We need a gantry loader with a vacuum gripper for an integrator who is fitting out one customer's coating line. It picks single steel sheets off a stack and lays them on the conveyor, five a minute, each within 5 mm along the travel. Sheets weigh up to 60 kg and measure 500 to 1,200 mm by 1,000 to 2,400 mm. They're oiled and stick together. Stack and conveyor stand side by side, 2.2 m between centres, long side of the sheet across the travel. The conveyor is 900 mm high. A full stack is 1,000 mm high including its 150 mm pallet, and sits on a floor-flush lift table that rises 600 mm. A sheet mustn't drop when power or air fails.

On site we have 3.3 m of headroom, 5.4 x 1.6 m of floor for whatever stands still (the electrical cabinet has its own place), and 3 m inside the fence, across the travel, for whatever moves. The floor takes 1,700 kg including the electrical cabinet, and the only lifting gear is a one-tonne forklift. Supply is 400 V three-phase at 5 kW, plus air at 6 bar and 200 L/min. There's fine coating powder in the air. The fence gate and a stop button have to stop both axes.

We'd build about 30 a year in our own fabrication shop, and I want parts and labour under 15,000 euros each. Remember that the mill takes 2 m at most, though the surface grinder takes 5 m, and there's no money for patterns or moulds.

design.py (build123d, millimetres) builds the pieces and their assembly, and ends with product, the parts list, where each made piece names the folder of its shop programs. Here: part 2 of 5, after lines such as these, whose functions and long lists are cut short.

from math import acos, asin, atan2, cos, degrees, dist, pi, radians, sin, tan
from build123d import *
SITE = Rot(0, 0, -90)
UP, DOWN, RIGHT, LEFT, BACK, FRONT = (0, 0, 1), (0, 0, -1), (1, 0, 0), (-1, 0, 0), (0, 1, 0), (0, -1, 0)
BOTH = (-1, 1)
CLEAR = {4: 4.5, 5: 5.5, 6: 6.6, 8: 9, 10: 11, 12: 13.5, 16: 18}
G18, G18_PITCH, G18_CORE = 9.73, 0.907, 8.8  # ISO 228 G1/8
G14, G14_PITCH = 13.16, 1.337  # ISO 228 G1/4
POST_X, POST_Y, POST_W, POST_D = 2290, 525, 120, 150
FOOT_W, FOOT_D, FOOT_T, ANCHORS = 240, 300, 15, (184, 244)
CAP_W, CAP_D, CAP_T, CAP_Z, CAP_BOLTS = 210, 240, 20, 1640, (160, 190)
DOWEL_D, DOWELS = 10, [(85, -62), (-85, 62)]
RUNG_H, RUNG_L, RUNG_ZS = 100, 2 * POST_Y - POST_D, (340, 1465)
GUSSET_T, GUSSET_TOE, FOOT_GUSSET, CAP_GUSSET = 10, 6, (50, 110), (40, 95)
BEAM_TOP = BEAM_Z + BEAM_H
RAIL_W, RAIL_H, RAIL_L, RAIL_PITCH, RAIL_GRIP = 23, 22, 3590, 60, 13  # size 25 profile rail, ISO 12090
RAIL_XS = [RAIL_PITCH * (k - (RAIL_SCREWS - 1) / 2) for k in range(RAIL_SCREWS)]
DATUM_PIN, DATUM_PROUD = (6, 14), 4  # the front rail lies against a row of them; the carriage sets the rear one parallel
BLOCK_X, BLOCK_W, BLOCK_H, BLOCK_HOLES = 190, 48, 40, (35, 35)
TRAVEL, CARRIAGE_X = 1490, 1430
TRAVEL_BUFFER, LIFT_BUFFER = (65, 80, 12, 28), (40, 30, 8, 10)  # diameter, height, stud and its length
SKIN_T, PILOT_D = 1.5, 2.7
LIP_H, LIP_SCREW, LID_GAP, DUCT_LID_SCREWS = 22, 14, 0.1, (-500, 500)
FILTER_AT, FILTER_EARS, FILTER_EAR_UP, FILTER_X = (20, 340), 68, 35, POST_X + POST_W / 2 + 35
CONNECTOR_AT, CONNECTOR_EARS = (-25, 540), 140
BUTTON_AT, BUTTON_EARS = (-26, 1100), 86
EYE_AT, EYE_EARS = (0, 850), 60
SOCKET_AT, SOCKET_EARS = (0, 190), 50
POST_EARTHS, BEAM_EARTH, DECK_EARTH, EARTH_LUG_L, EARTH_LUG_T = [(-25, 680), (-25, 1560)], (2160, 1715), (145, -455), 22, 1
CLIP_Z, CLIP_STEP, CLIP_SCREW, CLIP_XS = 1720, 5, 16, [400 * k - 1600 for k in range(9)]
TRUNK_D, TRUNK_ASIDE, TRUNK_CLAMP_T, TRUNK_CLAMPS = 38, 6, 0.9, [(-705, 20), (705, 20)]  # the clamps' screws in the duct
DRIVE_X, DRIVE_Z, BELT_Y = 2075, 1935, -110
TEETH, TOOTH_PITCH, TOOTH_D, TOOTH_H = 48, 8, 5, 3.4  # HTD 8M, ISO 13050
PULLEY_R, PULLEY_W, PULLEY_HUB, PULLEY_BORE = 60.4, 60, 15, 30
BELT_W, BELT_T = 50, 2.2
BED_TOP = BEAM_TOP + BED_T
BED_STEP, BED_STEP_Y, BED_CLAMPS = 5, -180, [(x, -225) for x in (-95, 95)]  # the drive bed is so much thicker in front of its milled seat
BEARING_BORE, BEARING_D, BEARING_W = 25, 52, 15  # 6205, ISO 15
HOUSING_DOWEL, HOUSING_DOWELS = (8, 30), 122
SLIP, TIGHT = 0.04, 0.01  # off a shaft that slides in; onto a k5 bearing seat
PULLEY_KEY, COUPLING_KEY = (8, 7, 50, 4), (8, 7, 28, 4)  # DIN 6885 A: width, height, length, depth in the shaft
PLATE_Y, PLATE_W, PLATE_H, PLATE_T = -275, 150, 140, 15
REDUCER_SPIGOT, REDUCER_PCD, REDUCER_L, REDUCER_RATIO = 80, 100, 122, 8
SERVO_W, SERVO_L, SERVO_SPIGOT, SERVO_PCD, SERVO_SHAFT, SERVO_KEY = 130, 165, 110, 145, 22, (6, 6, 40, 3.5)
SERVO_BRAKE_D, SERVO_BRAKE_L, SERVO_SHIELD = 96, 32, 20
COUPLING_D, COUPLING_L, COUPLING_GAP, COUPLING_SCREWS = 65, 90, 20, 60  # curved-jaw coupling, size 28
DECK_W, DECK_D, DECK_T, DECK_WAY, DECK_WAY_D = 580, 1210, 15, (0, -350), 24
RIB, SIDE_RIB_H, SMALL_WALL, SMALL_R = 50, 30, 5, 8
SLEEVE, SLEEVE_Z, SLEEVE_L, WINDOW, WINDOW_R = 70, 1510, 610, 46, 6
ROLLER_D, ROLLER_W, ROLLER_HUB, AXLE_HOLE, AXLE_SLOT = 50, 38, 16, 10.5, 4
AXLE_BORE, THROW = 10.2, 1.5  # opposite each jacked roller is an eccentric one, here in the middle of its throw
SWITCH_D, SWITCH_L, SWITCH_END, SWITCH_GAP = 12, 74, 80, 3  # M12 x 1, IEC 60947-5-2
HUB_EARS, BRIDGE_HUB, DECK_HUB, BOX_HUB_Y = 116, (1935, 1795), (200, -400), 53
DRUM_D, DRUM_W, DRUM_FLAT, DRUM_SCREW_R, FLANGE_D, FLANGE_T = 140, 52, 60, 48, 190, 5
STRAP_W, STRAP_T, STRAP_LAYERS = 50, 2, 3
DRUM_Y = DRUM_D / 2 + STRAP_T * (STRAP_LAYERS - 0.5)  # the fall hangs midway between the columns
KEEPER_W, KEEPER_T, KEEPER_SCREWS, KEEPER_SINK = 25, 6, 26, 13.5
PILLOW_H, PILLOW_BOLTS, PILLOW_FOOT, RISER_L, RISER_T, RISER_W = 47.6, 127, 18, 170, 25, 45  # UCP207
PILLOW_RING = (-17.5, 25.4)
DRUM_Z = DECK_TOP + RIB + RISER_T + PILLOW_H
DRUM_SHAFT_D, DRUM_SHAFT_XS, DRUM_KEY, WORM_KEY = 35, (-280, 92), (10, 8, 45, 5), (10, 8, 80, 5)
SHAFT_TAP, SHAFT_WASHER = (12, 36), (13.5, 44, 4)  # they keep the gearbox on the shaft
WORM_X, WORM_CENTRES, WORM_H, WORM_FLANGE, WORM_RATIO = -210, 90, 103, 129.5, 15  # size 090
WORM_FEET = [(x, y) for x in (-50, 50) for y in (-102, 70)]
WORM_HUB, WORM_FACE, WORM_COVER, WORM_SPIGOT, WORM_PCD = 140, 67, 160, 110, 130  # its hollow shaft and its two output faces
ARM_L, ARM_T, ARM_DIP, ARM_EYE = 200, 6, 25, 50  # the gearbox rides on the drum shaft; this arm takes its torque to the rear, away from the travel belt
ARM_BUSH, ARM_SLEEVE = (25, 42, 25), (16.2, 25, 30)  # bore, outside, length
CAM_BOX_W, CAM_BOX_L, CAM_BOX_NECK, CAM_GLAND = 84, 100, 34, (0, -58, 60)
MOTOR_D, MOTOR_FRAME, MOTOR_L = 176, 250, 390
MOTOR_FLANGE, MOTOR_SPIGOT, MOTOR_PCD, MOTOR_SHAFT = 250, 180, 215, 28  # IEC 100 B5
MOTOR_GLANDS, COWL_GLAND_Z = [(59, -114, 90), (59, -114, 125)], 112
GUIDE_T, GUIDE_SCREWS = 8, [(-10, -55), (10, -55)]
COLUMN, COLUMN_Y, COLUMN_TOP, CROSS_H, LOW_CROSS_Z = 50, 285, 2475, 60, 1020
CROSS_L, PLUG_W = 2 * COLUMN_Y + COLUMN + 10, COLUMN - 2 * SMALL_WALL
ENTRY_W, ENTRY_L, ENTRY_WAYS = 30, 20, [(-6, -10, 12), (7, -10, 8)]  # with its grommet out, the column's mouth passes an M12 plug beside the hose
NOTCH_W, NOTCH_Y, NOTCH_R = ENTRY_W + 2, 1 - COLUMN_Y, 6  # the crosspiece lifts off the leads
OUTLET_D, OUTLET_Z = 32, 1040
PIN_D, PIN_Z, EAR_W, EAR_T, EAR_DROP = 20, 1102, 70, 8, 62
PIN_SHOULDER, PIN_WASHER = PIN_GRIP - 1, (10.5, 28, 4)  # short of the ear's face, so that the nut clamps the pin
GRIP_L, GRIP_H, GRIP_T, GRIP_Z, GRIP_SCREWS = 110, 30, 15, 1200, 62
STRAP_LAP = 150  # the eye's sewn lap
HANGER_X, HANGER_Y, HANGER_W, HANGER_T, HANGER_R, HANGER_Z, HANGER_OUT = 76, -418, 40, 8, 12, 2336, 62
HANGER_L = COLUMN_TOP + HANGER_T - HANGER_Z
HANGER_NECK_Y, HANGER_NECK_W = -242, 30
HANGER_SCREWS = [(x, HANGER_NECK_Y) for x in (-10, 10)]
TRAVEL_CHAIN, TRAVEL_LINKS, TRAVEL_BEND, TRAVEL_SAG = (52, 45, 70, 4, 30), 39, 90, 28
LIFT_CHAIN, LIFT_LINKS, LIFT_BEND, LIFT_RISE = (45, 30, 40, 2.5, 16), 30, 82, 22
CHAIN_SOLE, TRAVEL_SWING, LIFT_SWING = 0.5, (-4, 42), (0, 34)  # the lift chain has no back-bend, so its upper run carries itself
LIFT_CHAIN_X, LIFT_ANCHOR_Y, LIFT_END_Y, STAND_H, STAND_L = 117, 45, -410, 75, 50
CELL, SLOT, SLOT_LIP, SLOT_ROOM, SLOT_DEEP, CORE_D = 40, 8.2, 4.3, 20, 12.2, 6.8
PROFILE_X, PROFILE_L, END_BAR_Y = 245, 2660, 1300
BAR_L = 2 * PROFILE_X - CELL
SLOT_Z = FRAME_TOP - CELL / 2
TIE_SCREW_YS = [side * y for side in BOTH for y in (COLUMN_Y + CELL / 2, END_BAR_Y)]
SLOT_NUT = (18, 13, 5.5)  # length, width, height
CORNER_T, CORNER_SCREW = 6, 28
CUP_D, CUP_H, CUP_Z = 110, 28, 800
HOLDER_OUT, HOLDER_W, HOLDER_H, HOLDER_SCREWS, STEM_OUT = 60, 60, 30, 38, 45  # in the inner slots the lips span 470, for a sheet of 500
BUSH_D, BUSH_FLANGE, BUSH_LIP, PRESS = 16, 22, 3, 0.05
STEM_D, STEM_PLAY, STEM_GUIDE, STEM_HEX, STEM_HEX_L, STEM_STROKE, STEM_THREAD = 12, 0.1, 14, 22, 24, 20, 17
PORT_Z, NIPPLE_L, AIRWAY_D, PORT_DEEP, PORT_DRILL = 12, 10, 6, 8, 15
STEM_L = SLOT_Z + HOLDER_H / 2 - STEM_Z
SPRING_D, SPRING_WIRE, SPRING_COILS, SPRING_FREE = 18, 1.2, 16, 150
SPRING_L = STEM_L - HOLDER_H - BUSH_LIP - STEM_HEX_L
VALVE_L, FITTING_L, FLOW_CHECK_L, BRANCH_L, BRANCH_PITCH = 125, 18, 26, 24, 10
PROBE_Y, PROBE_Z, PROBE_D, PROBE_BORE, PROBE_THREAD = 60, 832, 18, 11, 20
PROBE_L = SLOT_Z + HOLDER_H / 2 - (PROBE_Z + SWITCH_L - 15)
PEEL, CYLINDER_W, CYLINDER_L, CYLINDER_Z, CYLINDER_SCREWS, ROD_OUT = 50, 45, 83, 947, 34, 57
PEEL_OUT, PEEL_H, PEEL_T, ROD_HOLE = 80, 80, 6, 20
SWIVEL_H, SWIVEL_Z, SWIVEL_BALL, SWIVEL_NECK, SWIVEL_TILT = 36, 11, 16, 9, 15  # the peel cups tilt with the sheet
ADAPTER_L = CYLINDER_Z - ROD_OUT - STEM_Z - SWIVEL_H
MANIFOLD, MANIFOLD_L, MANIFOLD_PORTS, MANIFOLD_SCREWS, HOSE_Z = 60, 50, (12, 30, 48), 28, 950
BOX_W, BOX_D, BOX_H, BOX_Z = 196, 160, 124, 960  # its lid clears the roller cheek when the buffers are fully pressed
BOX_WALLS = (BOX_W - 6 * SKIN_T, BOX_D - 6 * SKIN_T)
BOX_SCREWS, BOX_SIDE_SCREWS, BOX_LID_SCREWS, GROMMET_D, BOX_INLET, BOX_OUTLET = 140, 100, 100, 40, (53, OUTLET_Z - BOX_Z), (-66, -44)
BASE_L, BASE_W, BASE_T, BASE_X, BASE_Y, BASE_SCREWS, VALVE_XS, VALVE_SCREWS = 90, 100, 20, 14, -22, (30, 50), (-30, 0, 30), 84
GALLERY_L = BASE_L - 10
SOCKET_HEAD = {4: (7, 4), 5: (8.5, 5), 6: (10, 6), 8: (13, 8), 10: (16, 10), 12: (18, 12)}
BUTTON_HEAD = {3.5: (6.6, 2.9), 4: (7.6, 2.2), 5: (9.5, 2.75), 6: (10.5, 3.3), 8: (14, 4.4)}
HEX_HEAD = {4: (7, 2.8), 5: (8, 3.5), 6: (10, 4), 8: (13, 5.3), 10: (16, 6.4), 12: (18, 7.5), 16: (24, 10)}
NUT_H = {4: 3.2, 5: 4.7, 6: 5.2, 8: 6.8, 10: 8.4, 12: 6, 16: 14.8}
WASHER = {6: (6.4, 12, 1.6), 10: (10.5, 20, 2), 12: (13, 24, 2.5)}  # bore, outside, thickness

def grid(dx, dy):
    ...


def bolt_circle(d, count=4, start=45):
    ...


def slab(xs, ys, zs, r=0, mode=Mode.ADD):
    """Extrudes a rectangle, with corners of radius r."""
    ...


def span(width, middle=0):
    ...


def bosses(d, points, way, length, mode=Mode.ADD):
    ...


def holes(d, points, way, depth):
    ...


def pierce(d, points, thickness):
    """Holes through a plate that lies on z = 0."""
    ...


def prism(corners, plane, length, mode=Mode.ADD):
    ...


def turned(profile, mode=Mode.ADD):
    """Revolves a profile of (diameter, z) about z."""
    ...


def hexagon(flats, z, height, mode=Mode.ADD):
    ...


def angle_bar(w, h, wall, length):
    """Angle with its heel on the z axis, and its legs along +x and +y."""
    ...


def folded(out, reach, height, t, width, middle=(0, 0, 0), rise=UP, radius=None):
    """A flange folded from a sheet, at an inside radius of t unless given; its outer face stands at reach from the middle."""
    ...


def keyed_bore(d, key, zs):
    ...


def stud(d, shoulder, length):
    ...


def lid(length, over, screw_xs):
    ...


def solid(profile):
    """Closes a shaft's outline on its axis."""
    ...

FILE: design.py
def hanger_top(root):
    """The top flange's outline from its root and back: across the strap, and away from it."""
    near, far = span(HANGER_NECK_W, HANGER_NECK_Y - HANGER_Y)
    beside, tip = span(COLUMN + 2, HANGER_X + HANGER_T - 1)
    return [(HANGER_W / 2, root), (HANGER_W / 2, root + 2), (far, root + 2), (far, tip), (near, tip), (near, beside), (-HANGER_W / 2, beside), (-HANGER_W / 2, root)]


def make_chain_hanger():
    """Lies on its strap, from the shelf at y = 0 to the top flange."""
    with BuildPart() as hanger:
        slab(span(HANGER_W), (HANGER_R + HANGER_T - HANGER_L, -HANGER_R - HANGER_T), (0, HANGER_T))
        folded(FRONT, HANGER_L, 3 * HANGER_T, HANGER_T, HANGER_W, radius=HANGER_R)
        prism(hanger_top(3 * HANGER_T), Plane.XZ.offset(HANGER_L - HANGER_T), HANGER_T)
        folded(BACK, 0, HANGER_OUT, HANGER_T, HANGER_W, (0, 0, HANGER_T), DOWN, HANGER_R)
        holes(CLEAR[6], [(y - HANGER_Y, -HANGER_L, HANGER_X + HANGER_T - x) for x, y in HANGER_SCREWS], BACK, HANGER_T)
        holes(5, [(LIFT_END_Y - HANGER_Y, 0, HANGER_X + HANGER_T - x) for x in span(LIFT_CHAIN[4], LIFT_CHAIN_X)], FRONT, HANGER_T)  # the last link swings clear of the edge
    return hanger.part


# ---------------------------------------------------------------- cup frame

def slot_profile(cells):
    """Section of one or two cells, side by side along x."""
    middles = [CELL * (k - (cells - 1) / 2) for k in range(cells)]
    half = [(1, SLOT / 2), (-SLOT_LIP, SLOT / 2), (-SLOT_LIP, SLOT_ROOM / 2), (-7, SLOT_ROOM / 2), (-SLOT_DEEP, 4.8)]
    slot = [(CELL / 2 + x, y) for x, y in half] + [(CELL / 2 + x, -y) for x, y in reversed(half)]
    mouths = [(x, turn) for x in middles for turn in (90, 270)] + [(middles[0], 180), (middles[-1], 0)]
    with BuildSketch() as section:
        RectangleRounded(CELL * cells, CELL, 3)
        with Locations(*[Location((x, 0, 0), turn) for x, turn in mouths]):
            Polygon(*slot, align=None, mode=Mode.SUBTRACT)
        with Locations(*[(x, 0) for x in middles]):
            Circle(CORE_D / 2, mode=Mode.SUBTRACT)
        with Locations(*grid(CELL * cells - 10, CELL - 10)):
            RectangleRounded(5, 5, 1, mode=Mode.SUBTRACT)
        if cells > 1:
            RectangleRounded(14, CELL - 6, 2, mode=Mode.SUBTRACT)
    return section.sketch


def make_long_profile():
    with BuildPart() as profile:
        extrude(slot_profile(2), PROFILE_L / 2, both=True)
        holes(CLEAR[8], [(CELL / 2, -CELL / 2, z) for z in TIE_SCREW_YS], BACK, CELL)
    return profile.part


def cross_profile(cells):
    with BuildPart() as profile:
        extrude(slot_profile(cells), BAR_L / 2, both=True)
        for side in BOTH:
            holes(8, [(CELL * (k - (cells - 1) / 2), 0, side * BAR_L / 2) for k in range(cells)], (0, 0, -side), 24)
    return profile.part


def make_middle_profile():
    return cross_profile(2)


def make_end_profile():
    return cross_profile(1)


def make_holder():
    """Its back, at x = 0, lies on the profile."""
    with BuildPart() as holder:
        slab((0, HOLDER_OUT), span(HOLDER_W), span(HOLDER_H))
        holes(BUSH_D, [(STEM_OUT, 0, -HOLDER_H / 2)], UP, HOLDER_H)  # H7
        chamfer(holder.edges().filter_by(GeomType.CIRCLE).sort_by(Axis.Z)[0], 0.5)
        holes(CLEAR[8], [(0, y, 0) for y in span(HOLDER_SCREWS)], RIGHT, HOLDER_OUT)
    return holder.part


def bush_profile():
    d = BUSH_D + PRESS
    return [(BUSH_FLANGE, -BUSH_LIP), (BUSH_FLANGE, 0), (d, 0), (d, HOLDER_H - 1), (d - 1, HOLDER_H)]


def make_bush():
    with BuildPart() as bush:
        turned([(STEM_D, 0.5 - BUSH_LIP), (STEM_D + 1, -BUSH_LIP), *bush_profile(), (STEM_D, HOLDER_H)])
    return bush.part


NIPPLE = [(d, -z) for d, z in reversed(stud(G14, 0, NIPPLE_L))]


def stem_profile():
    d, shoulder = STEM_D - STEM_PLAY, STEM_HEX_L + SPRING_L - STEM_STROKE
    return [(STEM_GUIDE, STEM_HEX_L), (STEM_GUIDE, shoulder), (d, shoulder), (d, STEM_L - 0.3), (d - 0.6, STEM_L), *stud(10, STEM_L, STEM_THREAD)]


def adapter_profile():
    return stud(8, ADAPTER_L, 12)


def cup_carrier(shank):
    """A hexagon with the cup's nipple below it and a side port toward +y."""
    with BuildPart() as carrier:
        hexagon(STEM_HEX, 0, shank[0][1])
        turned(solid(NIPPLE))
        turned(solid(shank))
        holes(AIRWAY_D, [(0, 0, -NIPPLE_L)], UP, NIPPLE_L + PORT_Z)
        holes(G18_CORE, [(0, STEM_HEX / 2, PORT_Z)], FRONT, PORT_DRILL)
        holes(G18, [(0, STEM_HEX / 2, PORT_Z)], FRONT, PORT_DEEP)
    return carrier.part


def make_stem():
    return cup_carrier(stem_profile())


def make_cup_adapter():
    return cup_carrier(adapter_profile())


def make_probe_tube():
    with BuildPart() as tube:
        turned([(PROBE_BORE, HOLDER_H - PROBE_L), (PROBE_D, HOLDER_H - PROBE_L), (PROBE_D, 0), *bush_profile()[2:], (PROBE_BORE, HOLDER_H)])
        holes(SWITCH_D, [(0, 0, HOLDER_H - PROBE_L)], UP, PROBE_THREAD)
    return tube.part


def make_cylinder_bracket():
    with BuildPart() as bracket:
        angle_bar(PEEL_OUT, PEEL_H, PEEL_T, HOLDER_W)
        holes(ROD_HOLE, [(STEM_OUT, 0, 0)], BACK, PEEL_T)
        holes(CLEAR[6], [(STEM_OUT + x, 0, z) for x, z in grid(CYLINDER_SCREWS, CYLINDER_SCREWS)], BACK, PEEL_T)
        holes(CLEAR[8], [(0, SLOT_Z - CYLINDER_Z + PEEL_T, z) for z in span(HOLDER_SCREWS)], RIGHT, PEEL_T)
    return bracket.part


def make_row_manifold():
    """Six G1/8 outlets on three ways along y, fed by a cross bore from the front."""
    with BuildPart() as manifold:
        slab((0, MANIFOLD), span(MANIFOLD_L), (-12, MANIFOLD - 12))
        holes(G18_CORE, [(x, -MANIFOLD_L / 2, 0) for x in MANIFOLD_PORTS], BACK, MANIFOLD_L)
        for side in BOTH:
            holes(G18, [(x, side * MANIFOLD_L / 2, 0) for x in MANIFOLD_PORTS], (0, -side, 0), PORT_DEEP)
        holes(G18_CORE, [(MANIFOLD, 0, 0)], LEFT, MANIFOLD - MANIFOLD_PORTS[0])
        holes(G18, [(MANIFOLD, 0, 0)], LEFT, PORT_DEEP)
        holes(CLEAR[8], [(0, y, SLOT_Z - HOSE_Z) for y in span(MANIFOLD_SCREWS)], RIGHT, MANIFOLD)
    return manifold.part


def make_valve_box():
    wide, deep = BOX_WALLS
    with BuildPart() as box:
        slab(span(BOX_W - 4 * SKIN_T), span(deep), (0, SKIN_T))
        slab(span(wide), span(BOX_D - 4 * SKIN_T), (0, SKIN_T))
        for side in BOTH:
            folded((side, 0, 0), BOX_W / 2, BOX_H, SKIN_T, deep)
            folded((0, side, 0), BOX_D / 2, BOX_H, SKIN_T, wide)
        pierce(GROMMET_D, [BOX_OUTLET], SKIN_T)
        pierce(CLEAR[5], [(BASE_X + x, BASE_Y + y) for x, y in grid(*BASE_SCREWS)], SKIN_T)
        holes(GROMMET_D, [(-BOX_W / 2, *BOX_INLET)], RIGHT, SKIN_T)
        holes(CLEAR[8], [(x, BOX_D / 2, SLOT_Z - BOX_Z) for x in span(BOX_SCREWS)], FRONT, SKIN_T)
        holes(CLEAR[8], [(BOX_W / 2, y, SLOT_Z - BOX_Z) for y in span(BOX_SIDE_SCREWS)], LEFT, SKIN_T)
        pierce(CLEAR[4], [(x, BOX_HUB_Y) for x in span(HUB_EARS)], SKIN_T)
        holes(PILOT_D, [(-BOX_W, y, BOX_H + 2 * SKIN_T - LIP_SCREW) for y in span(BOX_LID_SCREWS)], RIGHT, 2 * BOX_W)
    return box.part


def make_box_lid():
    return lid(BOX_D, BOX_W, span(BOX_LID_SCREWS))


def make_valve_base():
    """One gallery feeds both ejectors and the cylinder valve from below."""
    with BuildPart() as base:
        slab(span(BASE_L), span(BASE_W), (0, BASE_T))
        holes(G18_CORE, [(-BASE_L / 2, 0, BASE_T / 2)], RIGHT, GALLERY_L)
        holes(G18, [(-BASE_L / 2, 0, BASE_T / 2)], RIGHT, PORT_DEEP)
        holes(AIRWAY_D, [(x, 0, BASE_T) for x in VALVE_XS], DOWN, BASE_T / 2)
        pierce(4, [(x, y) for x in VALVE_XS for y in span(VALVE_SCREWS)], BASE_T)
        holes(5, [(x, y, 0) for x, y in grid(*BASE_SCREWS)], UP, 12)
    return base.part


def make_stem_spring():
    with BuildPart() as spring:
        bosses(SPRING_D, [(0, 0, 0)], UP, SPRING_L)
        pierce(SPRING_D - 2 * SPRING_WIRE, [(0, 0)], SPRING_L)
    return spring.part


# ---------------------------------------------------------------- bought: travel

def rail_section(play=0):
    w, top = RAIL_W / 2 + play, RAIL_H + play
    half = [(w, 0), (w, 7), (w - 3.5, 10), (w - 3.5, 13), (w, 16.5), (w, top - 2), (w - 2, top)]
    return half + [(-y, z) for y, z in reversed(half)]


def make_rail():
    with BuildPart() as rail:
        prism(rail_section(), Plane.YZ.offset(-RAIL_L / 2), RAIL_L)
        pierce(7, [(x, 0) for x in RAIL_XS], RAIL_H)
        holes(11, [(x, 0, RAIL_GRIP) for x in RAIL_XS], UP, RAIL_H)
    return rail.part


def make_rail_block():
    with BuildPart() as block:
        slab(span(58), span(BLOCK_W), (5.5, BLOCK_H))
        slab(span(84), span(46), (6, BLOCK_H - 2))  # ball returns and wipers
        bosses(7, [(42, 0, 31)], RIGHT, 10)  # grease nipple
        prism(rail_section(0.04), Plane.YZ.offset(-50), 100, Mode.SUBTRACT)
        holes(6, [(x, y, BLOCK_H) for x, y in grid(*BLOCK_HOLES)], DOWN, 8)
    return block.part


def buffer(d, height, screw, length):
    with BuildPart() as pad:
        turned(solid([(screw, -length), (screw, 0), (d, 0), (d, height - 3), (d - 6, height)]))
    return pad.part


def make_travel_buffer():
    return buffer(*TRAVEL_BUFFER)


def make_lift_buffer():
    return buffer(*LIFT_BUFFER)


def make_pulley():
    w, root = PULLEY_W / 2, PULLEY_R - TOOTH_H
    with BuildPart() as pulley:
        with BuildSketch():
            Circle(PULLEY_R)
            with PolarLocations(root + TOOTH_D, TEETH):
                SlotOverall(2 * TOOTH_D, TOOTH_D, mode=Mode.SUBTRACT)
        extrude(amount=w - 3, both=True)
        bosses(2 * PULLEY_R + 10, [(0, 0, -w), (0, 0, w - 3)], UP, 3)
        bosses(60, [(0, 0, w)], UP, PULLEY_HUB)
        keyed_bore(PULLEY_BORE, PULLEY_KEY, (-w, w + PULLEY_HUB))
        holes(8, [(0, 0, w + PULLEY_HUB / 2)], BACK, 30)
    return pulley.part


def make_travel_belt():
    with BuildPart() as belt:
        with BuildSketch(Plane.XZ):
            SlotCenterToCenter(2 * DRIVE_X, 2 * (PULLEY_R + BELT_T))
            SlotCenterToCenter(2 * DRIVE_X, 2 * PULLEY_R, mode=Mode.SUBTRACT)
        extrude(amount=BELT_W / 2, both=True)
    return belt.part


def sleeve_of(bore, d, length):
    with BuildPart() as ring:
        turned([(bore, 0), (d, 0), (d, length), (bore, length)])
    return ring.part


def make_bearing_inner_ring():
    return sleeve_of(BEARING_BORE, 33.6, BEARING_W)


def make_bearing_outer_ring():
    return sleeve_of(34.2, BEARING_D, BEARING_W)


def make_coupling():
    d, end, spider = COUPLING_D, COUPLING_L / 2, COUPLING_GAP / 2
    with BuildPart() as coupling:
        turned(solid([(d, -end), (d, -spider), (d - 2, -spider), (d - 2, spider), (d, spider), (d, end)]))
        keyed_bore(BEARING_BORE, COUPLING_KEY, (-end, end))
        holes(8, [(0, 0, z) for z in span(COUPLING_SCREWS)], BACK, d / 2)
    return coupling.part


def make_reducer_housing():
    """Output face on z = 0, motor face on z = -REDUCER_L."""
    with BuildPart() as housing:
        turned(solid([(115, 45 - REDUCER_L), (115, 0), (REDUCER_SPIGOT - SLIP, 0), (REDUCER_SPIGOT - SLIP, 4)]))
        slab(span(SERVO_W), span(SERVO_W), (-REDUCER_L, 45 - REDUCER_L), r=12)
        turned(solid([(SERVO_SPIGOT, -REDUCER_L), (SERVO_SPIGOT, 7 - REDUCER_L), (50.1, 7 - REDUCER_L), (50.1, -75.1), (62.1, -75.1), (62.1, -62), (96, -62), (96, -26), (35.1, -26), (35.1, 4)]), Mode.SUBTRACT)
        holes(10, [(x, y, 0) for x, y in bolt_circle(REDUCER_PCD)], DOWN, 18)
        holes(8, [(x, y, -REDUCER_L) for x, y in bolt_circle(SERVO_PCD)], UP, 18)
    return housing.part


def make_reducer_carrier():
    with BuildPart() as carrier:
        turned([(14, -61.9), (92, -61.9), (92, -26.1), (35, -26.1), (35, 5), (BEARING_BORE - SLIP, 5), (BEARING_BORE - SLIP, 55), (0, 55), (0, -36), (14, -36)])
        slab((8, 15.5), span(COUPLING_KEY[0]), (15, 52))
    return carrier.part


def make_reducer_sun():
    with BuildPart() as sun:
        turned([(SERVO_SHAFT, 9 - REDUCER_L), (50, 9 - REDUCER_L), (50, -75), (62, -75), (62, -62), (13, -62), (13, -37), (0, -37), (0, -66), (SERVO_SHAFT, -66)])
        keyed_bore(SERVO_SHAFT, SERVO_KEY, (9 - REDUCER_L, -66))
    return sun.part


def make_servo_stator():
    """Flange face on z = 0, shaft toward +z, sockets toward +y."""
    with BuildPart() as stator:
        slab(span(SERVO_W), span(SERVO_W), (-12, 0), r=12)
        with BuildSketch(Plane.XY.offset(-12)) as frame:
            Rectangle(SERVO_W - 4, SERVO_W - 4)
            chamfer(frame.vertices(), 36)
        extrude(amount=12 - SERVO_L)
        bosses(SERVO_SPIGOT - SLIP, [(0, 0, 0)], UP, 6)
        holes(CLEAR[8], [(x, y, 0) for x, y in bolt_circle(SERVO_PCD)], DOWN, 12)
        bosses(28, [(0, 60, 30 - SERVO_L)], BACK, 25)  # keyed socket for power and brake
        back, front = SERVO_SHIELD - SERVO_L, SERVO_SHIELD + SERVO_BRAKE_L - SERVO_L
        turned(solid([(25.1, -SERVO_L), (25.1, back), (SERVO_BRAKE_D, back), (SERVO_BRAKE_D, front), (72, front), (72, -25), (25.1, -25), (25.1, 6)]), Mode.SUBTRACT)
    return stator.part


def make_servo_rotor():
    magnets = SERVO_SHIELD + SERVO_BRAKE_L + 0.1 - SERVO_L
    with BuildPart() as rotor:
        turned(solid([(9, -SERVO_L - 22), (9, 1 - SERVO_L), (25, 1 - SERVO_L), (25, magnets), (70, magnets), (70, -25.1), (25, -25.1), (25, 6), (SERVO_SHAFT, 6), (SERVO_SHAFT, 55)]))
        slab(span(SERVO_KEY[1], 10.5), span(SERVO_KEY[0]), span(SERVO_KEY[2], 32))
    return rotor.part


def make_servo_brake():
    return sleeve_of(25.4, SERVO_BRAKE_D, SERVO_BRAKE_L)


def make_servo_encoder():
    return sleeve_of(9.2, 48, 24)


def make_encoder_cap():
    with BuildPart() as cap:
        turned([(84, 0), (90, 0), (90, 31), (82, 35), (0, 35), (0, 31), (84, 30)])
        bosses(20, [(0, -43, 16)], FRONT, 20)  # keyed encoder socket
    return cap.part


# ---------------------------------------------------------------- bought: hoist

def make_guide_roller():
    with BuildPart() as roller:
        w = ROLLER_W / 2
        turned([(22, -w), (ROLLER_D - 3, -w), (ROLLER_D, 1.5 - w), (ROLLER_D, w - 1.5), (ROLLER_D - 3, w), (22, w), (22, w - 9), (17, w - 9), (17, 9 - w), (22, 9 - w)])
    return roller.part


def roller_hub(throw):
    """The span tube, with the inner rings of the roller's two bearings. An eccentric one has a hexagon at each end."""
    w = ROLLER_W / 2
    half = [(ROLLER_HUB, w - 8.9), (21.9, w - 8.9), (21.9, w), (ROLLER_HUB, w), (ROLLER_HUB, SLEEVE / 2)]
    with BuildPart() as hub:
        turned(solid([(d, -z) for d, z in reversed(half)] + half))
        if throw:
            for side in BOTH:
                hexagon(19, side * SLEEVE / 2, -side * 12)
        holes(AXLE_BORE, [(0, -throw, -SLEEVE / 2)], UP, SLEEVE)
    return hub.part


def make_roller_hub():
    return roller_hub(0)


def make_eccentric_hub():
    return roller_hub(THROW)


def make_eccentric_roller():
    return make_guide_roller()


def make_pillow_block():
    with BuildPart() as block:
        slab(span(167), (-PILLOW_H, PILLOW_FOOT - PILLOW_H), span(46))
        slab(span(84), (-PILLOW_H, 0), span(30))
        bosses(92, [(0, 0, -16)], UP, 32)
        turned(solid([(48, -23), (48, -9), (58.1, -9), (58.1, 9), (48, 9), (48, 23)]), Mode.SUBTRACT)
        holes(15, [(x, -PILLOW_H, 0) for x in span(PILLOW_BOLTS)], BACK, PILLOW_FOOT)
    return block.part


def make_pillow_ring():
    low, high = PILLOW_RING
    with BuildPart() as ring:
        turned([(DRUM_SHAFT_D, low), (47.6, low), (47.6, -8.9), (58, -8.9), (58, 8.9), (47.6, 8.9), (47.6, high), (DRUM_SHAFT_D, high)])
        holes(8, [(0, 0, high - 5)], BACK, 25)
    return ring.part


def make_worm_housing():
    """Output along x through the origin, worm upright in front of it."""
    worm = (0, -WORM_CENTRES)
    with BuildPart() as housing:
        slab(span(104), (-130, 98), span(2 * WORM_H - 10), r=12)
        for zs in ((-WORM_H, 22 - WORM_H), (WORM_H - 13, WORM_H)):
            slab(span(130), (-135, WORM_H), zs, r=8)
        for z in range(-60, 61, 20):
            slab(span(120), (-135, -84), span(5, z), r=6)  # cooling ribs
        bosses(WORM_COVER, [(-WORM_FACE, 0, 0)], RIGHT, 2 * WORM_FACE)  # bearing covers with lip seals
        bosses(WORM_SPIGOT - SLIP, [(-WORM_FACE - 2, 0, 0)], RIGHT, 2 * WORM_FACE + 4)
        bosses(88, [(*worm, WORM_H)], UP, 12)
        bosses(MOTOR_FLANGE, [(*worm, WORM_FLANGE)], DOWN, 18)
        holes(MOTOR_SPIGOT, [(*worm, WORM_FLANGE)], DOWN, 5)
        holes(12, [(x, y - WORM_CENTRES, WORM_FLANGE) for x, y in bolt_circle(MOTOR_PCD)], DOWN, 18)
        holes(CLEAR[12], [(x, y, -WORM_H) for x, y in WORM_FEET], UP, 21)
        for side in BOTH:
            holes(10, [(side * WORM_FACE, y, z) for y, z in bolt_circle(WORM_PCD)], (-side, 0, 0), 18)
        holes(146, [(-22, 0, 0)], RIGHT, 44)
        holes(50.1, [(-WORM_HUB / 2, 0, 0)], RIGHT, WORM_HUB)
        holes(44.1, [(*worm, -75)], UP, 75 + WORM_FLANGE)
    return housing.part


def make_worm_wheel():
    with BuildPart() as wheel:
        turned(solid([(50, -WORM_HUB / 2), (50, -21.9), (90, -21.9), (138, -15), (138, 15), (90, 21.9), (50, 21.9), (50, WORM_HUB / 2)]))
        keyed_bore(DRUM_SHAFT_D, WORM_KEY, span(WORM_HUB))
    return wheel.part


def make_torque_arm():
    """Lies on the gearbox's face, with its eye toward +x."""
    taper = asin((WORM_COVER - ARM_EYE) / 2 / ARM_L)
    flank = [(x + d / 2 * sin(taper), -d / 2 * cos(taper)) for x, d in ((0, WORM_COVER), (ARM_L, ARM_EYE))]
    with BuildPart() as arm:
        with BuildSketch():
            Circle(WORM_COVER / 2)
            Polygon(*flank, *[(x, -y) for x, y in reversed(flank)], align=None)
        extrude(amount=ARM_T)
        eye = [(ARM_L, 0, (ARM_T - ARM_BUSH[2]) / 2)]
        bosses(ARM_EYE + 2, eye, UP, ARM_BUSH[2])
        holes(ARM_BUSH[1], eye, UP, ARM_BUSH[2])
        pierce(WORM_SPIGOT, [(0, 0)], ARM_T)
        pierce(CLEAR[10], bolt_circle(WORM_PCD, start=45 + ARM_DIP), ARM_T)
    return arm.part


def make_torque_bush():
    return sleeve_of(*ARM_BUSH)


def make_torque_sleeve():
    return sleeve_of(*ARM_SLEEVE)


def make_cam_switch():
    """Its flange lies on the gearbox's outer face, at z = 0."""
    with BuildPart() as case:
        turned(solid([(WORM_COVER, 0), (WORM_COVER, ARM_T), (70, ARM_T), (70, CAM_BOX_NECK)]))
        slab(span(CAM_BOX_W), span(CAM_BOX_W), (CAM_BOX_NECK, CAM_BOX_L), r=24)
        bosses(18, [CAM_GLAND], BACK, 20)
        turned(solid([(WORM_SPIGOT, 0), (WORM_SPIGOT, 2.5), (56, 2.5), (56, 26), (12.1, 26), (12.1, 40), (40, 40), (40, 80)]), Mode.SUBTRACT)
        pierce(CLEAR[10], bolt_circle(WORM_PCD), ARM_T)
    return case.part


def make_cam_spindle():
    """Its socket goes over the bolt in the drum shaft's end."""
    with BuildPart() as spindle:
        turned(solid([(28, 8), (28, 22), (12, 22), (12, 40.1), (36, 40.1), (36, 79.9)]))
        hexagon(HEX_HEAD[SHAFT_TAP[0]][0] + 0.3, 8, 8, Mode.SUBTRACT)
    return spindle.part


def make_worm():
    top = WORM_FLANGE - 6
    with BuildPart() as worm:
        turned(solid([(44, -74.9), (44, -50), (40, -50), (40, 50), (44, 50), (44, top)]))
        keyed_bore(MOTOR_SHAFT, PULLEY_KEY, (WORM_FLANGE - 60, top))
    return worm.part


def make_lift_motor():
    """Flange face on z = 0, shaft down, terminal box toward -y."""
    with BuildPart() as motor:
        turned(solid([(MOTOR_SPIGOT - SLIP, -4), (MOTOR_SPIGOT - SLIP, 0), (MOTOR_FLANGE, 0), (MOTOR_FLANGE, 14), (140, 14), (140, 30), (148, 36), (148, MOTOR_FRAME - 14), (MOTOR_D - 3, MOTOR_FRAME - 14), (MOTOR_D - 3, MOTOR_FRAME + 12)]))
        with BuildSketch(Plane.XY.offset(40)):
            with PolarLocations(MOTOR_D / 2 - 9, 28):
                Rectangle(18, 4)
        extrude(amount=MOTOR_FRAME - 60)
        slab(span(70), (-100, -70), (85, 175))
        slab(span(90), (-140, -92), (65, 190), r=8)
        slab(span(94), (-146, -134), (63, 192), r=4)  # terminal box lid
        bosses(22, MOTOR_GLANDS, LEFT, 14)
        pierce(CLEAR[12], bolt_circle(MOTOR_PCD), 14)
        turned(solid([(30.1, -4), (30.1, 45), (99, 45), (99, 205), (30.1, 205), (30.1, MOTOR_FRAME + 12)]), Mode.SUBTRACT)
    return motor.part


def make_lift_rotor():
    fan = MOTOR_FRAME + 72
    with BuildPart() as rotor:
        turned(solid([(MOTOR_SHAFT, -60), (MOTOR_SHAFT, -4), (30, -4), (30, 45.1), (98, 45.1), (98, 204.9), (30, 204.9), (30, fan + 22), (12, fan + 22), (12, MOTOR_L - 12)]))
        slab((10, 17), span(PULLEY_KEY[0]), (-55, -8))
        bosses(150, [(0, 0, fan)], UP, 3)
        with BuildSketch(Plane.XY.offset(fan + 3)):
            with PolarLocations(50, 8):
                Rectangle(48, 3)
        extrude(amount=17)
    return rotor.part


def make_lift_brake():
    with BuildPart() as brake:  # friction plate, disc, armature and magnet body
        turned([(30.4, 0), (150, 0), (150, 6), (124, 6), (124, 16), (150, 16), (150, 24), (140, 24), (140, 25), (150, 25), (150, 55), (30.4, 55)])
    return brake.part


def make_lift_encoder():
    return sleeve_of(12.2, 58, 38)


def make_fan_cowl():
    high = MOTOR_L - MOTOR_FRAME
    with BuildPart() as cowl:
        turned([(MOTOR_D - 3, 0), (MOTOR_D, 0), (MOTOR_D, high - 12), (MOTOR_D - 24, high), (0, high), (0, high - 1.5), (MOTOR_D - 25, high - 1.5), (MOTOR_D - 3, high - 13)])
        with BuildSketch(Plane.XY.offset(high)):
            with PolarLocations(54, 18):
                Rectangle(34, 8)
        extrude(amount=-2, mode=Mode.SUBTRACT)
        bosses(20, [(0, 1 - MOTOR_D / 2, COWL_GLAND_Z)], FRONT, 10)  # encoder gland
        holes(8, [(0, 0, COWL_GLAND_Z)], FRONT, MOTOR_D)
        slab(span(12), (-MOTOR_D, -60), (30, 75), mode=Mode.SUBTRACT)  # slot for the brake's release lever
    return cowl.part


def make_hoist_belt_turns():
    with BuildPart() as turns:
        with BuildSketch(Plane.YZ):
            Circle(DRUM_Y - STRAP_T / 2)
            Circle(DRUM_D / 2, mode=Mode.SUBTRACT)
            with Locations((-10, DRUM_FLAT + STRAP_T / 2)):
                Rectangle(56, STRAP_T)
        extrude(amount=STRAP_W / 2, both=True)
        holes(CLEAR[6], [(x, 0, DRUM_FLAT) for x in span(KEEPER_SCREWS)], UP, STRAP_T)
    return turns.part


def make_hoist_belt():
    with BuildPart() as belt:
        with BuildSketch(Plane.YZ):
            Circle(DRUM_Y + STRAP_T / 2)
            with Locations((-DRUM_Y, 0)):
                Rectangle(STRAP_T, DRUM_Z - GRIP_Z, align=(Align.CENTER, Align.MAX))
            Circle(DRUM_Y - STRAP_T / 2, mode=Mode.SUBTRACT)
        extrude(amount=STRAP_W / 2, both=True)
    return belt.part


def make_hoist_belt_eye():
    """Its lower end, laid round the pin and sewn to the fall; the grips keep the throat of the seam shut."""
    r, t, grip = PIN_D / 2 - 0.15, STRAP_T, GRIP_Z - PIN_Z
    neck = grip - GRIP_H / 2 - 2
    top = neck + STRAP_LAP
    with BuildPart() as eye:
        with BuildSketch(Plane.YZ):
            Polygon((-1.5 * t, top), (-1.5 * t, neck), (-r - t, 0), (r + t, 0), (t / 2, neck), (t / 2, grip), (-t / 2, grip), (-t / 2, top), align=None)
            Circle(r + t)
            Circle(r, mode=Mode.SUBTRACT)
            Polygon((-r, 0), (r, 0), (-t / 2, neck - 1), align=None, mode=Mode.SUBTRACT)
        extrude(amount=STRAP_W / 2, both=True)
    return eye.part

# ---------------------------------------------------------------- bought: chains, air and electrics

def chain_link(sizes, end=False):
    """Fork with its holes at x = 0, pins at one pitch. An end has a sole for two screws in place of the bars."""
    pitch, height, width, wall, screws = sizes
    r, bar = height / 2, span(14, pitch / 2)
    with BuildPart() as link:
        for side in BOTH:
            for eye, other, layer, thick in ((0, pitch, width / 2 - wall / 2, wall), (pitch, 0, width / 2 - 1.5 * wall, wall)):
                with BuildSketch(Plane.XZ.offset(side * layer)):
                    with Locations((eye, 0)):
                        Circle(r)
                        Rectangle(bar[1], height, align=(Align.MAX if eye else Align.MIN, Align.CENTER))
                    with Locations((other, 0)):
                        Circle(r + 0.3, mode=Mode.SUBTRACT)
                extrude(amount=thick / 2, both=True)
            bosses(height / 3, [(pitch, side * width / 2, 0)], (0, -side, 0), wall)
        holes(height / 3 + 0.3, [(0, -width / 2, 0)], BACK, width)
        holes(height / 5, [(pitch, -width / 2, 0)], BACK, width)  # the pins are hollow
        if end:
            sole = (end * (r + CHAIN_SOLE), end * (r + CHAIN_SOLE - 4))
            slab(bar, span(width - 2 * wall - 1), sorted(sole))
            holes(CLEAR[5], [(pitch / 2, y, -height) for y in span(screws)], UP, 2 * height)
        else:
            for side in BOTH:
                slab(bar, span(width - 2 * wall - 1), span(wall, side * (r - wall / 2)))
    return link.part


def make_travel_link():
    return chain_link(TRAVEL_CHAIN)


def make_travel_chain_anchor():
    return chain_link(TRAVEL_CHAIN, end=-1)


def make_travel_chain_end():
    return chain_link(TRAVEL_CHAIN, end=1)


def make_lift_link():
    return chain_link(LIFT_CHAIN)


def make_lift_chain_anchor():
    return chain_link(LIFT_CHAIN, end=-1)


def make_lift_chain_end():
    return chain_link(LIFT_CHAIN, end=1)


def make_slot_nut():
    """The profile's face is z = 0. Its round back lets it roll in through the slot's mouth, anywhere along a closed frame."""
    length, width, height = SLOT_NUT
    left, right = span(width)
    with BuildPart() as nut:
        with BuildSketch(Plane((0, 0, -SLOT_LIP), x_dir=BACK, z_dir=RIGHT)):
            with BuildLine():
                Line((left, 0), (right, 0))
                ThreePointArc((right, 0), (0, -height), (left, 0))
            make_face()
        extrude(amount=length / 2, both=True)
        holes(8, [(0, 0, 0)], DOWN, SLOT_DEEP)
    return nut.part


def make_corner_bracket():
    leg = CELL - 2
    with BuildPart() as bracket:
        prism([(0, 0), (leg, 0), (leg, CORNER_T), (CORNER_T, leg), (0, leg)], Plane.XY.offset(-17), 34)
        slab((CORNER_T, leg), (CORNER_T, leg), span(26), mode=Mode.SUBTRACT)
        holes(CLEAR[8], [(CORNER_SCREW, 0, 0)], BACK, CORNER_T)
        holes(CLEAR[8], [(0, CORNER_SCREW, 0)], RIGHT, CORNER_T)
    return bracket.part


def make_profile_cap():
    with BuildPart() as cap:
        slab(span(2 * CELL), span(CELL), (0, 4), r=3)
        bosses(CORE_D + 0.08, [(x, 0, 0) for x in span(CELL)], DOWN, 10)
    return cap.part


def make_cup_plate():
    with BuildPart() as plate:
        turned([(AIRWAY_D, 15), (84, 15), (84, 19), (40, 22), (28, CUP_H), (G14, CUP_H), (G14, CUP_H - 12), (AIRWAY_D, CUP_H - 12)])
    return plate.part


def make_cup_lip():
    with BuildPart() as lip:
        turned([(CUP_D - 5, 0), (CUP_D, 0), (CUP_D, 1.5), (90, 10), (86, 15), (14, 15), (14, 8), (80, 8)])
    return lip.part


def make_cup_valve():
    """Mini ball valve on a long G1/8 nipple, with a push-in end; its handle stands toward +x."""
    with BuildPart() as valve:
        turned(solid([(G18, -6), (G18, 0), (12, 0), (12, 70), (19, 70), (19, 108), (14, 108), (14, VALVE_L)]))
        prism([(8, 74), (8, 104), (30, 93), (30, 85)], Plane.XZ.offset(-5), 10)
        holes(AIRWAY_D, [(0, 0, -6)], UP, VALVE_L + 6)
    return valve.part


def push_in(length):
    with BuildPart() as fitting:
        turned(solid([(G18, -6), (G18, 0), (13, 0), (13, length)]))
        hexagon(14, 0, length - 10)
        holes(AIRWAY_D, [(0, 0, -6)], UP, length + 6)
    return fitting.part


def make_fitting():
    return push_in(FITTING_L)


def make_flow_check():
    return push_in(FLOW_CHECK_L)


def make_branch_fitting():
    """A Y whose stem plugs into a push-in port at z = 0."""
    outlets = [(x, 0, BRANCH_L) for x in span(BRANCH_PITCH)]
    with BuildPart() as branch:
        turned(solid([(AIRWAY_D, -12), (AIRWAY_D, 0), (10, 0), (10, 4)]))
        with BuildSketch(Plane.XY.offset(4)):
            SlotCenterToCenter(BRANCH_PITCH, 11)
        extrude(amount=BRANCH_L - 4)
        holes(4, [(0, 0, -12)], UP, 20)
        slab(span(BRANCH_PITCH), span(4.4), (6, 10), mode=Mode.SUBTRACT)
        holes(AIRWAY_D, outlets, DOWN, BRANCH_L - 6)
    return branch.part


def make_swivel_socket():
    """Screws into a cup, whose top is z = 0."""
    rim = 7
    mouth = lambda high: (SWIVEL_NECK / cos(radians(SWIVEL_TILT)) + 2 * high * tan(radians(SWIVEL_TILT)), SWIVEL_Z + high)
    with BuildPart() as socket:
        hexagon(24, 0, SWIVEL_Z + rim)
        bosses(G14, [(0, 0, 0)], DOWN, NIPPLE_L)
        with Locations((0, 0, SWIVEL_Z)):
            Sphere(SWIVEL_BALL / 2 + 0.05, mode=Mode.SUBTRACT)
        turned(solid([(AIRWAY_D, -NIPPLE_L), (AIRWAY_D, 0), mouth(0), mouth(rim)]), Mode.SUBTRACT)
    return socket.part


def make_swivel_ball():
    with BuildPart() as ball:
        hexagon(19, SWIVEL_H, -14)
        bosses(SWIVEL_NECK, [(0, 0, SWIVEL_Z)], UP, SWIVEL_H - SWIVEL_Z)
        with Locations((0, 0, SWIVEL_Z)):
            Sphere(SWIVEL_BALL / 2)
        pierce(5, [(0, 0)], SWIVEL_H)
        holes(G14, [(0, 0, SWIVEL_H)], DOWN, NIPPLE_L + 1)
    return ball.part


def make_inlet_elbow():
    with BuildPart() as elbow:
        turned(solid([(G18, -6), (G18, 0), (16, 0), (16, 24)]))
        bosses(18, [(0, 0, 15)], RIGHT, 26)
        holes(7, [(0, 0, -6)], UP, 23)
        holes(9, [(0, 0, 15)], RIGHT, 26)
    return elbow.part


def make_cylinder_body():
    with BuildPart() as body:
        slab(span(CYLINDER_W), span(CYLINDER_W), (0, CYLINDER_L), r=4)
        bosses(12, [(0, -CYLINDER_W / 2, z) for z in (12, CYLINDER_L - 12)], FRONT, 14)  # throttled push-in ports
        turned(solid([(16.1, 0), (16.1, 10), (32, 10), (32, 24 + PEEL)]), Mode.SUBTRACT)
        holes(3, [(0, 0, z) for z in (12, CYLINDER_L - 12)], FRONT, CYLINDER_W)
        holes(6, [(x, y, 0) for x, y in grid(CYLINDER_SCREWS, CYLINDER_SCREWS)], UP, 12)
        slab((CYLINDER_W / 2 - 4, CYLINDER_W), span(5), (0, CYLINDER_L), mode=Mode.SUBTRACT)  # switch groove
    return body.part


def make_cylinder_rod():
    with BuildPart() as rod:
        turned(solid([(16, -ROD_OUT), (16, 10), (31.9, 10), (31.9, 24)]))
        holes(8, [(0, 0, -ROD_OUT)], UP, 14)
    return rod.part


def make_reed_switch():
    with BuildPart() as switch:
        slab((-4, 2), span(5), span(22))
    return switch.part


def valve_slice(height, outlets):
    with BuildPart() as valve:
        slab(span(24), span(BASE_W - 4), (0, 6))
        slab(span(24), span(70), (6, height), r=2)
        slab(span(20), (12, 33), (height, height + 14), r=2)  # solenoids and their plug
        bosses(14, [(0, y, height) for y in outlets], UP, 10)
        holes(AIRWAY_D, [(0, 0, 0)], UP, 18)
        holes(AIRWAY_D + 1, [(0, 4, 18)], FRONT, 34)
        holes(AIRWAY_D, [(0, y, 18) for y in outlets], UP, height)
        pierce(CLEAR[4], [(0, y) for y in span(VALVE_SCREWS)], 6)
    return valve.part


EJECTOR, CYLINDER_VALVE = (48, (-24,)), (30, (-16, 0))  # height and outlets


def make_ejector():
    return valve_slice(*EJECTOR)


def make_cylinder_valve():
    return valve_slice(*CYLINDER_VALVE)


def make_cable_clip():
    wide = 3 * CLIP_STEP
    with BuildPart() as clip:
        slab(span(10), span(wide + 5), (0, 7.5))
        slab(span(10), (0, CLIP_SCREW + 5), (0, 4))
        slab(span(10), span(wide), (0, 5.5), mode=Mode.SUBTRACT)
        pierce(CLEAR[4], [(0, CLIP_SCREW)], 4)
    return clip.part


def make_harness_clamp():
    """A P-clip round x, with its screw at the origin."""
    middle, r = -TRUNK_CLAMPS[0][1] - TRUNK_ASIDE, TRUNK_D / 2 + TRUNK_CLAMP_T
    with BuildPart() as clamp:
        with BuildSketch(Plane.YZ):
            with Locations((middle, 0)):
                Rectangle(7 - middle, 2 * TRUNK_CLAMP_T, align=Align.MIN)
            with Locations((middle, r)):
                Circle(r)
                Circle(TRUNK_D / 2, mode=Mode.SUBTRACT)
        extrude(amount=7.5, both=True)
        pierce(CLEAR[6], [(0, 0)], 2 * TRUNK_CLAMP_T)
    return clamp.part


def make_earth_lug():
    """Its barrel points along +x."""
    with BuildPart() as lug:
        slab((-6, 14), span(12), (0, EARTH_LUG_T), r=5)
        slab((10, EARTH_LUG_L), span(7), (0, 6))
        pierce(WASHER[6][0], [(0, 0)], EARTH_LUG_T)
    return lug.part


def plug_grommet(bore, hole, length):
    """Its collar lies on z = 0."""
    with BuildPart() as grommet:
        turned([(bore, -length), (hole + 0.4, -length), (hole + 0.4, 0), (hole + 3, 0), (hole + 2, 2), (bore, 2)])
    return grommet.part


def make_entry_grommet():
    """Closes round both leads, and fills the outer half of the column's mouth, which is z = 0. The top crosspiece holds its shoulders down."""
    with BuildPart() as grommet:
        slab(span(PLUG_W), (-PLUG_W / 2, 0), (-ENTRY_L, 0), r=SMALL_R - SMALL_WALL)
        slab(span(ENTRY_W), (-COLUMN / 2, 0), (0, 3), r=NOTCH_R)
        for x, y, d in ENTRY_WAYS:
            holes(d, [(x, y, -ENTRY_L)], UP, ENTRY_L + 3)
    return grommet.part


def make_probe_grommet():
    return plug_grommet(5, PROBE_BORE, 8)


def make_deck_grommet():
    return plug_grommet(12, DECK_WAY_D, DECK_T)


def make_outlet_grommet():
    return plug_grommet(27, OUTLET_D, SMALL_WALL)


def make_grommet():
    with BuildPart() as grommet:
        turned([(GROMMET_D - 5, -2), (GROMMET_D + 3, -2), (GROMMET_D + 3, 0), (GROMMET_D, 0), (GROMMET_D, SKIN_T), (GROMMET_D + 3, SKIN_T), (GROMMET_D - 1, SKIN_T + 2), (GROMMET_D - 5, SKIN_T + 2)])
    return grommet.part


def make_filter_regulator():
    """Upright, with its bracket's back at x = -35, the G1/2 inlet toward +y and a push-in outlet opposite."""
    with BuildPart() as unit:
        turned(solid([(12, -155), (12, -135), (30, -132), (46, -120), (46, -25), (40, 25), (40, 45), (34, 48), (34, 82)]))
        slab(span(52), span(52), span(50), r=6)
        slab((-35, -31), span(FILTER_EARS + 14), (-15, FILTER_EAR_UP + 9))
        slab(span(40), (26, 68), span(36), r=4)  # shut-off valve, which vents the loader
        bosses(22, [(0, 55, 18)], UP, 20)  # its knob
        holes(6, [(-11, 55, 30)], RIGHT, 22)  # for a padlock
        slab((-31, -20), span(40), span(30))
        bosses(14, [(26, 0, 0)], RIGHT, 8)
        bosses(44, [(34, 0, 0)], RIGHT, 20)  # gauge
        holes(18.6, [(0, 68, 0)], FRONT, 16)
        holes(9, [(0, -26, 0)], BACK, 94)
        holes(CLEAR[6], [(-35, y, FILTER_EAR_UP) for y in span(FILTER_EARS)], RIGHT, 4)
    return unit.part


def eared_case(width, length, height, spacing, screw):
    """A case on z = 0, with a 4 mm ear at each end along y."""
    slab(span(width), span(length), (0, height), r=4)
    slab(span(min(width, 30) - 4), span(spacing + 3 * screw), (0, 4), r=3)
    pierce(CLEAR[screw], [(0, y) for y in span(spacing)], 4)


def make_base_connector():
    with BuildPart() as connector:
        eared_case(70, 120, 56, CONNECTOR_EARS, 6)
        bosses(42, [(-35, -35, 28)], LEFT, 14)  # gland of the harness
        slab(span(46), span(100), (56, 66), r=5)
        slab(span(36), span(90), (58, 66), r=3, mode=Mode.SUBTRACT)  # keyed insert for the cabinet's plug
    return connector.part


def make_stop_button():
    with BuildPart() as button:
        eared_case(68, 68, 52, BUTTON_EARS, 6)
        turned(solid([(24, 52), (24, 66), (40, 66), (40, 74), (30, 79)]))
    return button.part


def make_stack_sensor():
    with BuildPart() as sensor:
        eared_case(44, 48, 20, EYE_EARS, 4)
        bosses(14, [(-24, 0, 11)], RIGHT, 48)  # lens
    return sensor.part


def make_sensor_socket():
    with BuildPart() as socket:
        eared_case(24, 36, 22, SOCKET_EARS, 4)
        bosses(12, [(0, 0, 22)], UP, 10)  # M12, A-coded
    return socket.part


HUB_PORTS, HUB_H = [(along, across) for across in (-10, 10) for along in (-36, -12, 12, 36)], 28


def make_io_module():
    with BuildPart() as module:
        eared_case(40, 104, HUB_H - 8, HUB_EARS, 4)
        bosses(13, [(x, y, HUB_H) for y, x in HUB_PORTS], DOWN, 8)  # keyed M12 sockets
    return module.part


def make_proximity_switch():
    """Its face is on z = 0, and it looks along -z."""
    with BuildPart() as switch:
        turned(solid([(SWITCH_D, 0), (SWITCH_D, SWITCH_L), (9, SWITCH_L), (9, SWITCH_END)]))
    return switch.part


def make_sheet_sensor():
    return make_proximity_switch()


def make_slack_switch():
    """The taut belt, at y = 0, holds its roller plunger 4 in."""
    with BuildPart() as switch:
        slab(span(32), (-68, -28), (0, 16), r=2)
        bosses(8, [(0, -28, 8)], BACK, 20)
        bosses(12, [(-5, -6, 8)], RIGHT, 10)
        pierce(CLEAR[5], [(x, y + STRAP_T / 2) for x, y in GUIDE_SCREWS], 16)
    return switch.part


# ---------------------------------------------------------------- fasteners

def shank(d, length):
    return [(d - 1.2, -length), (d, 0.6 - length), (d, 0)]


def make_socket_screw(d, length):
    head, high = SOCKET_HEAD[d]
    with BuildPart() as screw:
        turned(solid([*shank(d, length), (head, 0), (head, 0.9 * high), (0.9 * head, high)]))
        hexagon(0.8 * d, high, -0.55 * high, Mode.SUBTRACT)
    return screw.part


def make_button_screw(d, length):
    head, high = BUTTON_HEAD[d]
    with BuildPart() as screw:
        turned(solid([*shank(d, length), (head, 0), (head, 0.15 * high), (0.9 * head, 0.4 * high), (0.44 * head, high)]))
        hexagon(0.6 * d, high, -0.6 * high, Mode.SUBTRACT)
    return screw.part


def make_tapping_screw():
    return make_button_screw(3.5, 6.5)


def make_countersunk_screw(d, length):
    with BuildPart() as screw:
        turned(solid([*shank(d, length)[:2], (d, -0.62 * d), (2.24 * d, 0)]))
        hexagon(0.65 * d, 0, -0.4 * d, Mode.SUBTRACT)
    return screw.part


def make_set_screw(d, length):
    with BuildPart() as screw:
        turned(solid(shank(d, length)))
        hexagon(d / 2, 0, -d / 2, Mode.SUBTRACT)
    return screw.part


def make_hex_bolt(d, length):
    with BuildPart() as bolt:
        turned(solid(shank(d, length)))
        hexagon(HEX_HEAD[d][0], 0, HEX_HEAD[d][1])
    return bolt.part


def make_nut(d):
    with BuildPart() as nut:
        hexagon(HEX_HEAD[d][0], 0, NUT_H[d])
        pierce(d, [(0, 0)], NUT_H[d])
    return nut.part


def make_locknut(d):
    top = NUT_H[d] + max(0.3 * d, 1.8)
    with BuildPart() as nut:
        add(make_nut(d))
        turned([(d, NUT_H[d]), (1.5 * d, NUT_H[d]), (1.3 * d, top), (d, top)])
    return nut.part


def make_switch_nut():
    return make_nut(SWITCH_D)


def make_washer(d):
    return sleeve_of(*WASHER[d])


def make_pin_washer():
    return sleeve_of(*PIN_WASHER)


def make_shaft_washer():
    return sleeve_of(*SHAFT_WASHER)


def dowel(d, length):
    with BuildPart() as pin:
        turned(solid([(d - 1, 0), (d, 1), (d, length - 1), (d - 1, length)]))
    return pin.part


def make_dowel():
    return dowel(DOWEL_D, 2 * CAP_T)


def make_datum_pin():
    return dowel(*DATUM_PIN)


def make_block_dowel():
    return dowel(*HOUSING_DOWEL)


def parallel_key(width, height, length, _depth):
    with BuildPart() as key:
        with BuildSketch():
            SlotOverall(length, width)
        extrude(amount=height)
    return key.part


def make_pulley_key():
    return parallel_key(*PULLEY_KEY)


def make_coupling_key():
    return parallel_key(*COUPLING_KEY)


def make_drum_key():
    return parallel_key(*DRUM_KEY)


def make_gearbox_key():
    return parallel_key(*WORM_KEY)


# ---------------------------------------------------------------- places, in the order of assembly

places, bodies, cup_bodies = {}, {"frame": []}, {}
order, joins, joints, stops, couples, loops, springs, cables = [], [], [], [], [], [], [], []
CARRIAGE = Pos(CARRIAGE_X, 0, 0)


def on(origin, z=UP, x=None):
    return Location(Plane(origin, x_dir=x, z_dir=z))


def upright(origin, x, y, thickness=0):
    """Places a flat piece by its own x and y, centred on its thickness."""
    z = Vector(x).cross(Vector(y))
    return on(Vector(origin) - z * thickness / 2, z, x)


def lengthwise(*origin):
    return on(origin, RIGHT, BACK)


def crosswise(*origin):
    return on(origin, BACK, LEFT)


def join(kind, copies, *others):
    joins.extend([copy, other, kind] for copy in copies for other in others)


class Station:
    """Fits copies to one body, in the axes of a sub-assembly, and notes each step."""

    def __init__(self, body="frame", axes=Location(), steps=None):
        self.body, self.axes, self.steps = body, axes, [] if steps is None else steps

    def within(self, axes=Location(), body=None):
        return Station(body or self.body, self.axes * axes, self.steps)

    def point(self, *xyz):
        return [round(v, 3) for v in (SITE * self.axes * Pos(*xyz)).position]

    def way(self, xyz):
        return [round(v, 5) for v in (SITE * self.axes * Pos(*xyz)).position - (SITE * self.axes).position]

    def copy(self, piece, place=Location(), body=None):
        places.setdefault(piece, []).append(SITE * self.axes * place)
        name = f"{piece}-{len(places[piece])}"
        bodies.setdefault(body or self.body, []).append(name)
        return name

    def step(self, copies, way=UP, travel=150, path=None, in_place=None):
        how = {"in_place": in_place} if in_place else {"path": [self.way(move) for move in path]} if path else {"from": self.way(way), "travel": travel}
        self.steps.append({"put": copies, **(how if self.steps else {})})
        return copies

    def fit(self, piece, spots, way=UP, travel=150, **how):
        return self.step([self.copy(piece, spot) for spot in spots], way, travel, **how)

    def one(self, piece, spot=Location(), way=UP, travel=150, **how):
        return self.fit(piece, [spot], way, travel, **how)[0]

    def screw(self, piece, points, way, *beyond):
        """Fasteners whose heads, or free faces, look along way; beyond: further moves out of a tight place."""
        length = piece.rpartition("x")[2]
        travel = int(length) + 3 if length.isdigit() else 25
        return self.fit(piece, [on(point, way) for point in points], way, travel, path=beyond and [Vector(way) * travel, *beyond])

    def mount(self, name, way=UP, travel=300):
        """Brings what was built here to the machine."""
        first = not any("put" in step for step in order)
        order.append({"group": name, "steps": self.steps})
        order.append({"put": ["@" + name], **({} if first else {"from": self.way(way), "travel": travel})})

    def joint(self, name, kind, parent, at, axis, moves=None, **more):
        joints.append({"name": name, "type": kind, "on": parent, "moves": moves or name, "at": self.point(*at), "axis": self.way(axis), **more})


site = Station(steps=order)
carriage = site.within(CARRIAGE, "carriage")
lift = site.within(CARRIAGE, "lift")


def weld_leg_frame(end):
    jig, posts = Station(axes=Pos(end * POST_X, 0, 0)), []
    for side, piece in ((-1, "Service post" if end > 0 else "Post"), (1, "Sensor post")):
        leg = jig.within(Pos(0, side * POST_Y, 0))
        post = leg.one(piece, Pos(0, 0, FOOT_T) * Rot(0, 0, 180 if side + end == 2 else 0), BACK)
        foot, cap = leg.one("Foot plate", way=DOWN), leg.one("Cap plate", Pos(0, 0, CAP_Z))
        join("weld", [foot, cap], post)
        for x, y, _ in (RIGHT, LEFT, BACK, FRONT):
            join("weld", [leg.one("Foot gusset", upright((x * POST_W / 2, y * POST_D / 2, FOOT_T), (x, y, 0), UP, GUSSET_T), (x, y, 0))], post, foot)
            if x:
                join("weld", [leg.one("Cap gusset", upright((x * POST_W / 2, 0, CAP_Z), (x, 0, 0), DOWN, GUSSET_T), (x, 0, 0))], post, cap)
        if not posts:
            rungs = jig.fit("Rung", [crosswise(0, 0, z) for z in RUNG_ZS], BACK)
        posts.append(post)
    join("weld", rungs, *posts)
    jig.mount("drive legs" if end > 0 else "idler legs")


def weld_drive_bracket():
    """A weldment of its own, so that the reducer's pilot and the seat of the bearing blocks are machined together."""
    jig = Station(axes=Pos(DRIVE_X, 0, 0))
    bed = jig.one("Drive bed", Pos(0, 0, BEAM_TOP))
    plate = jig.one("Motor plate", on((0, PLATE_Y + PLATE_T, DRIVE_Z), FRONT, RIGHT))
    join("weld", [plate], bed)
    join("weld", jig.fit("Cap gusset", [upright((x, PLATE_Y + PLATE_T, BED_TOP + BED_STEP), BACK, UP, GUSSET_T) for x in span(PLATE_W - GUSSET_T)]), bed, plate)
    order.append({"group": "drive bracket", "steps": jig.steps})
    return bed
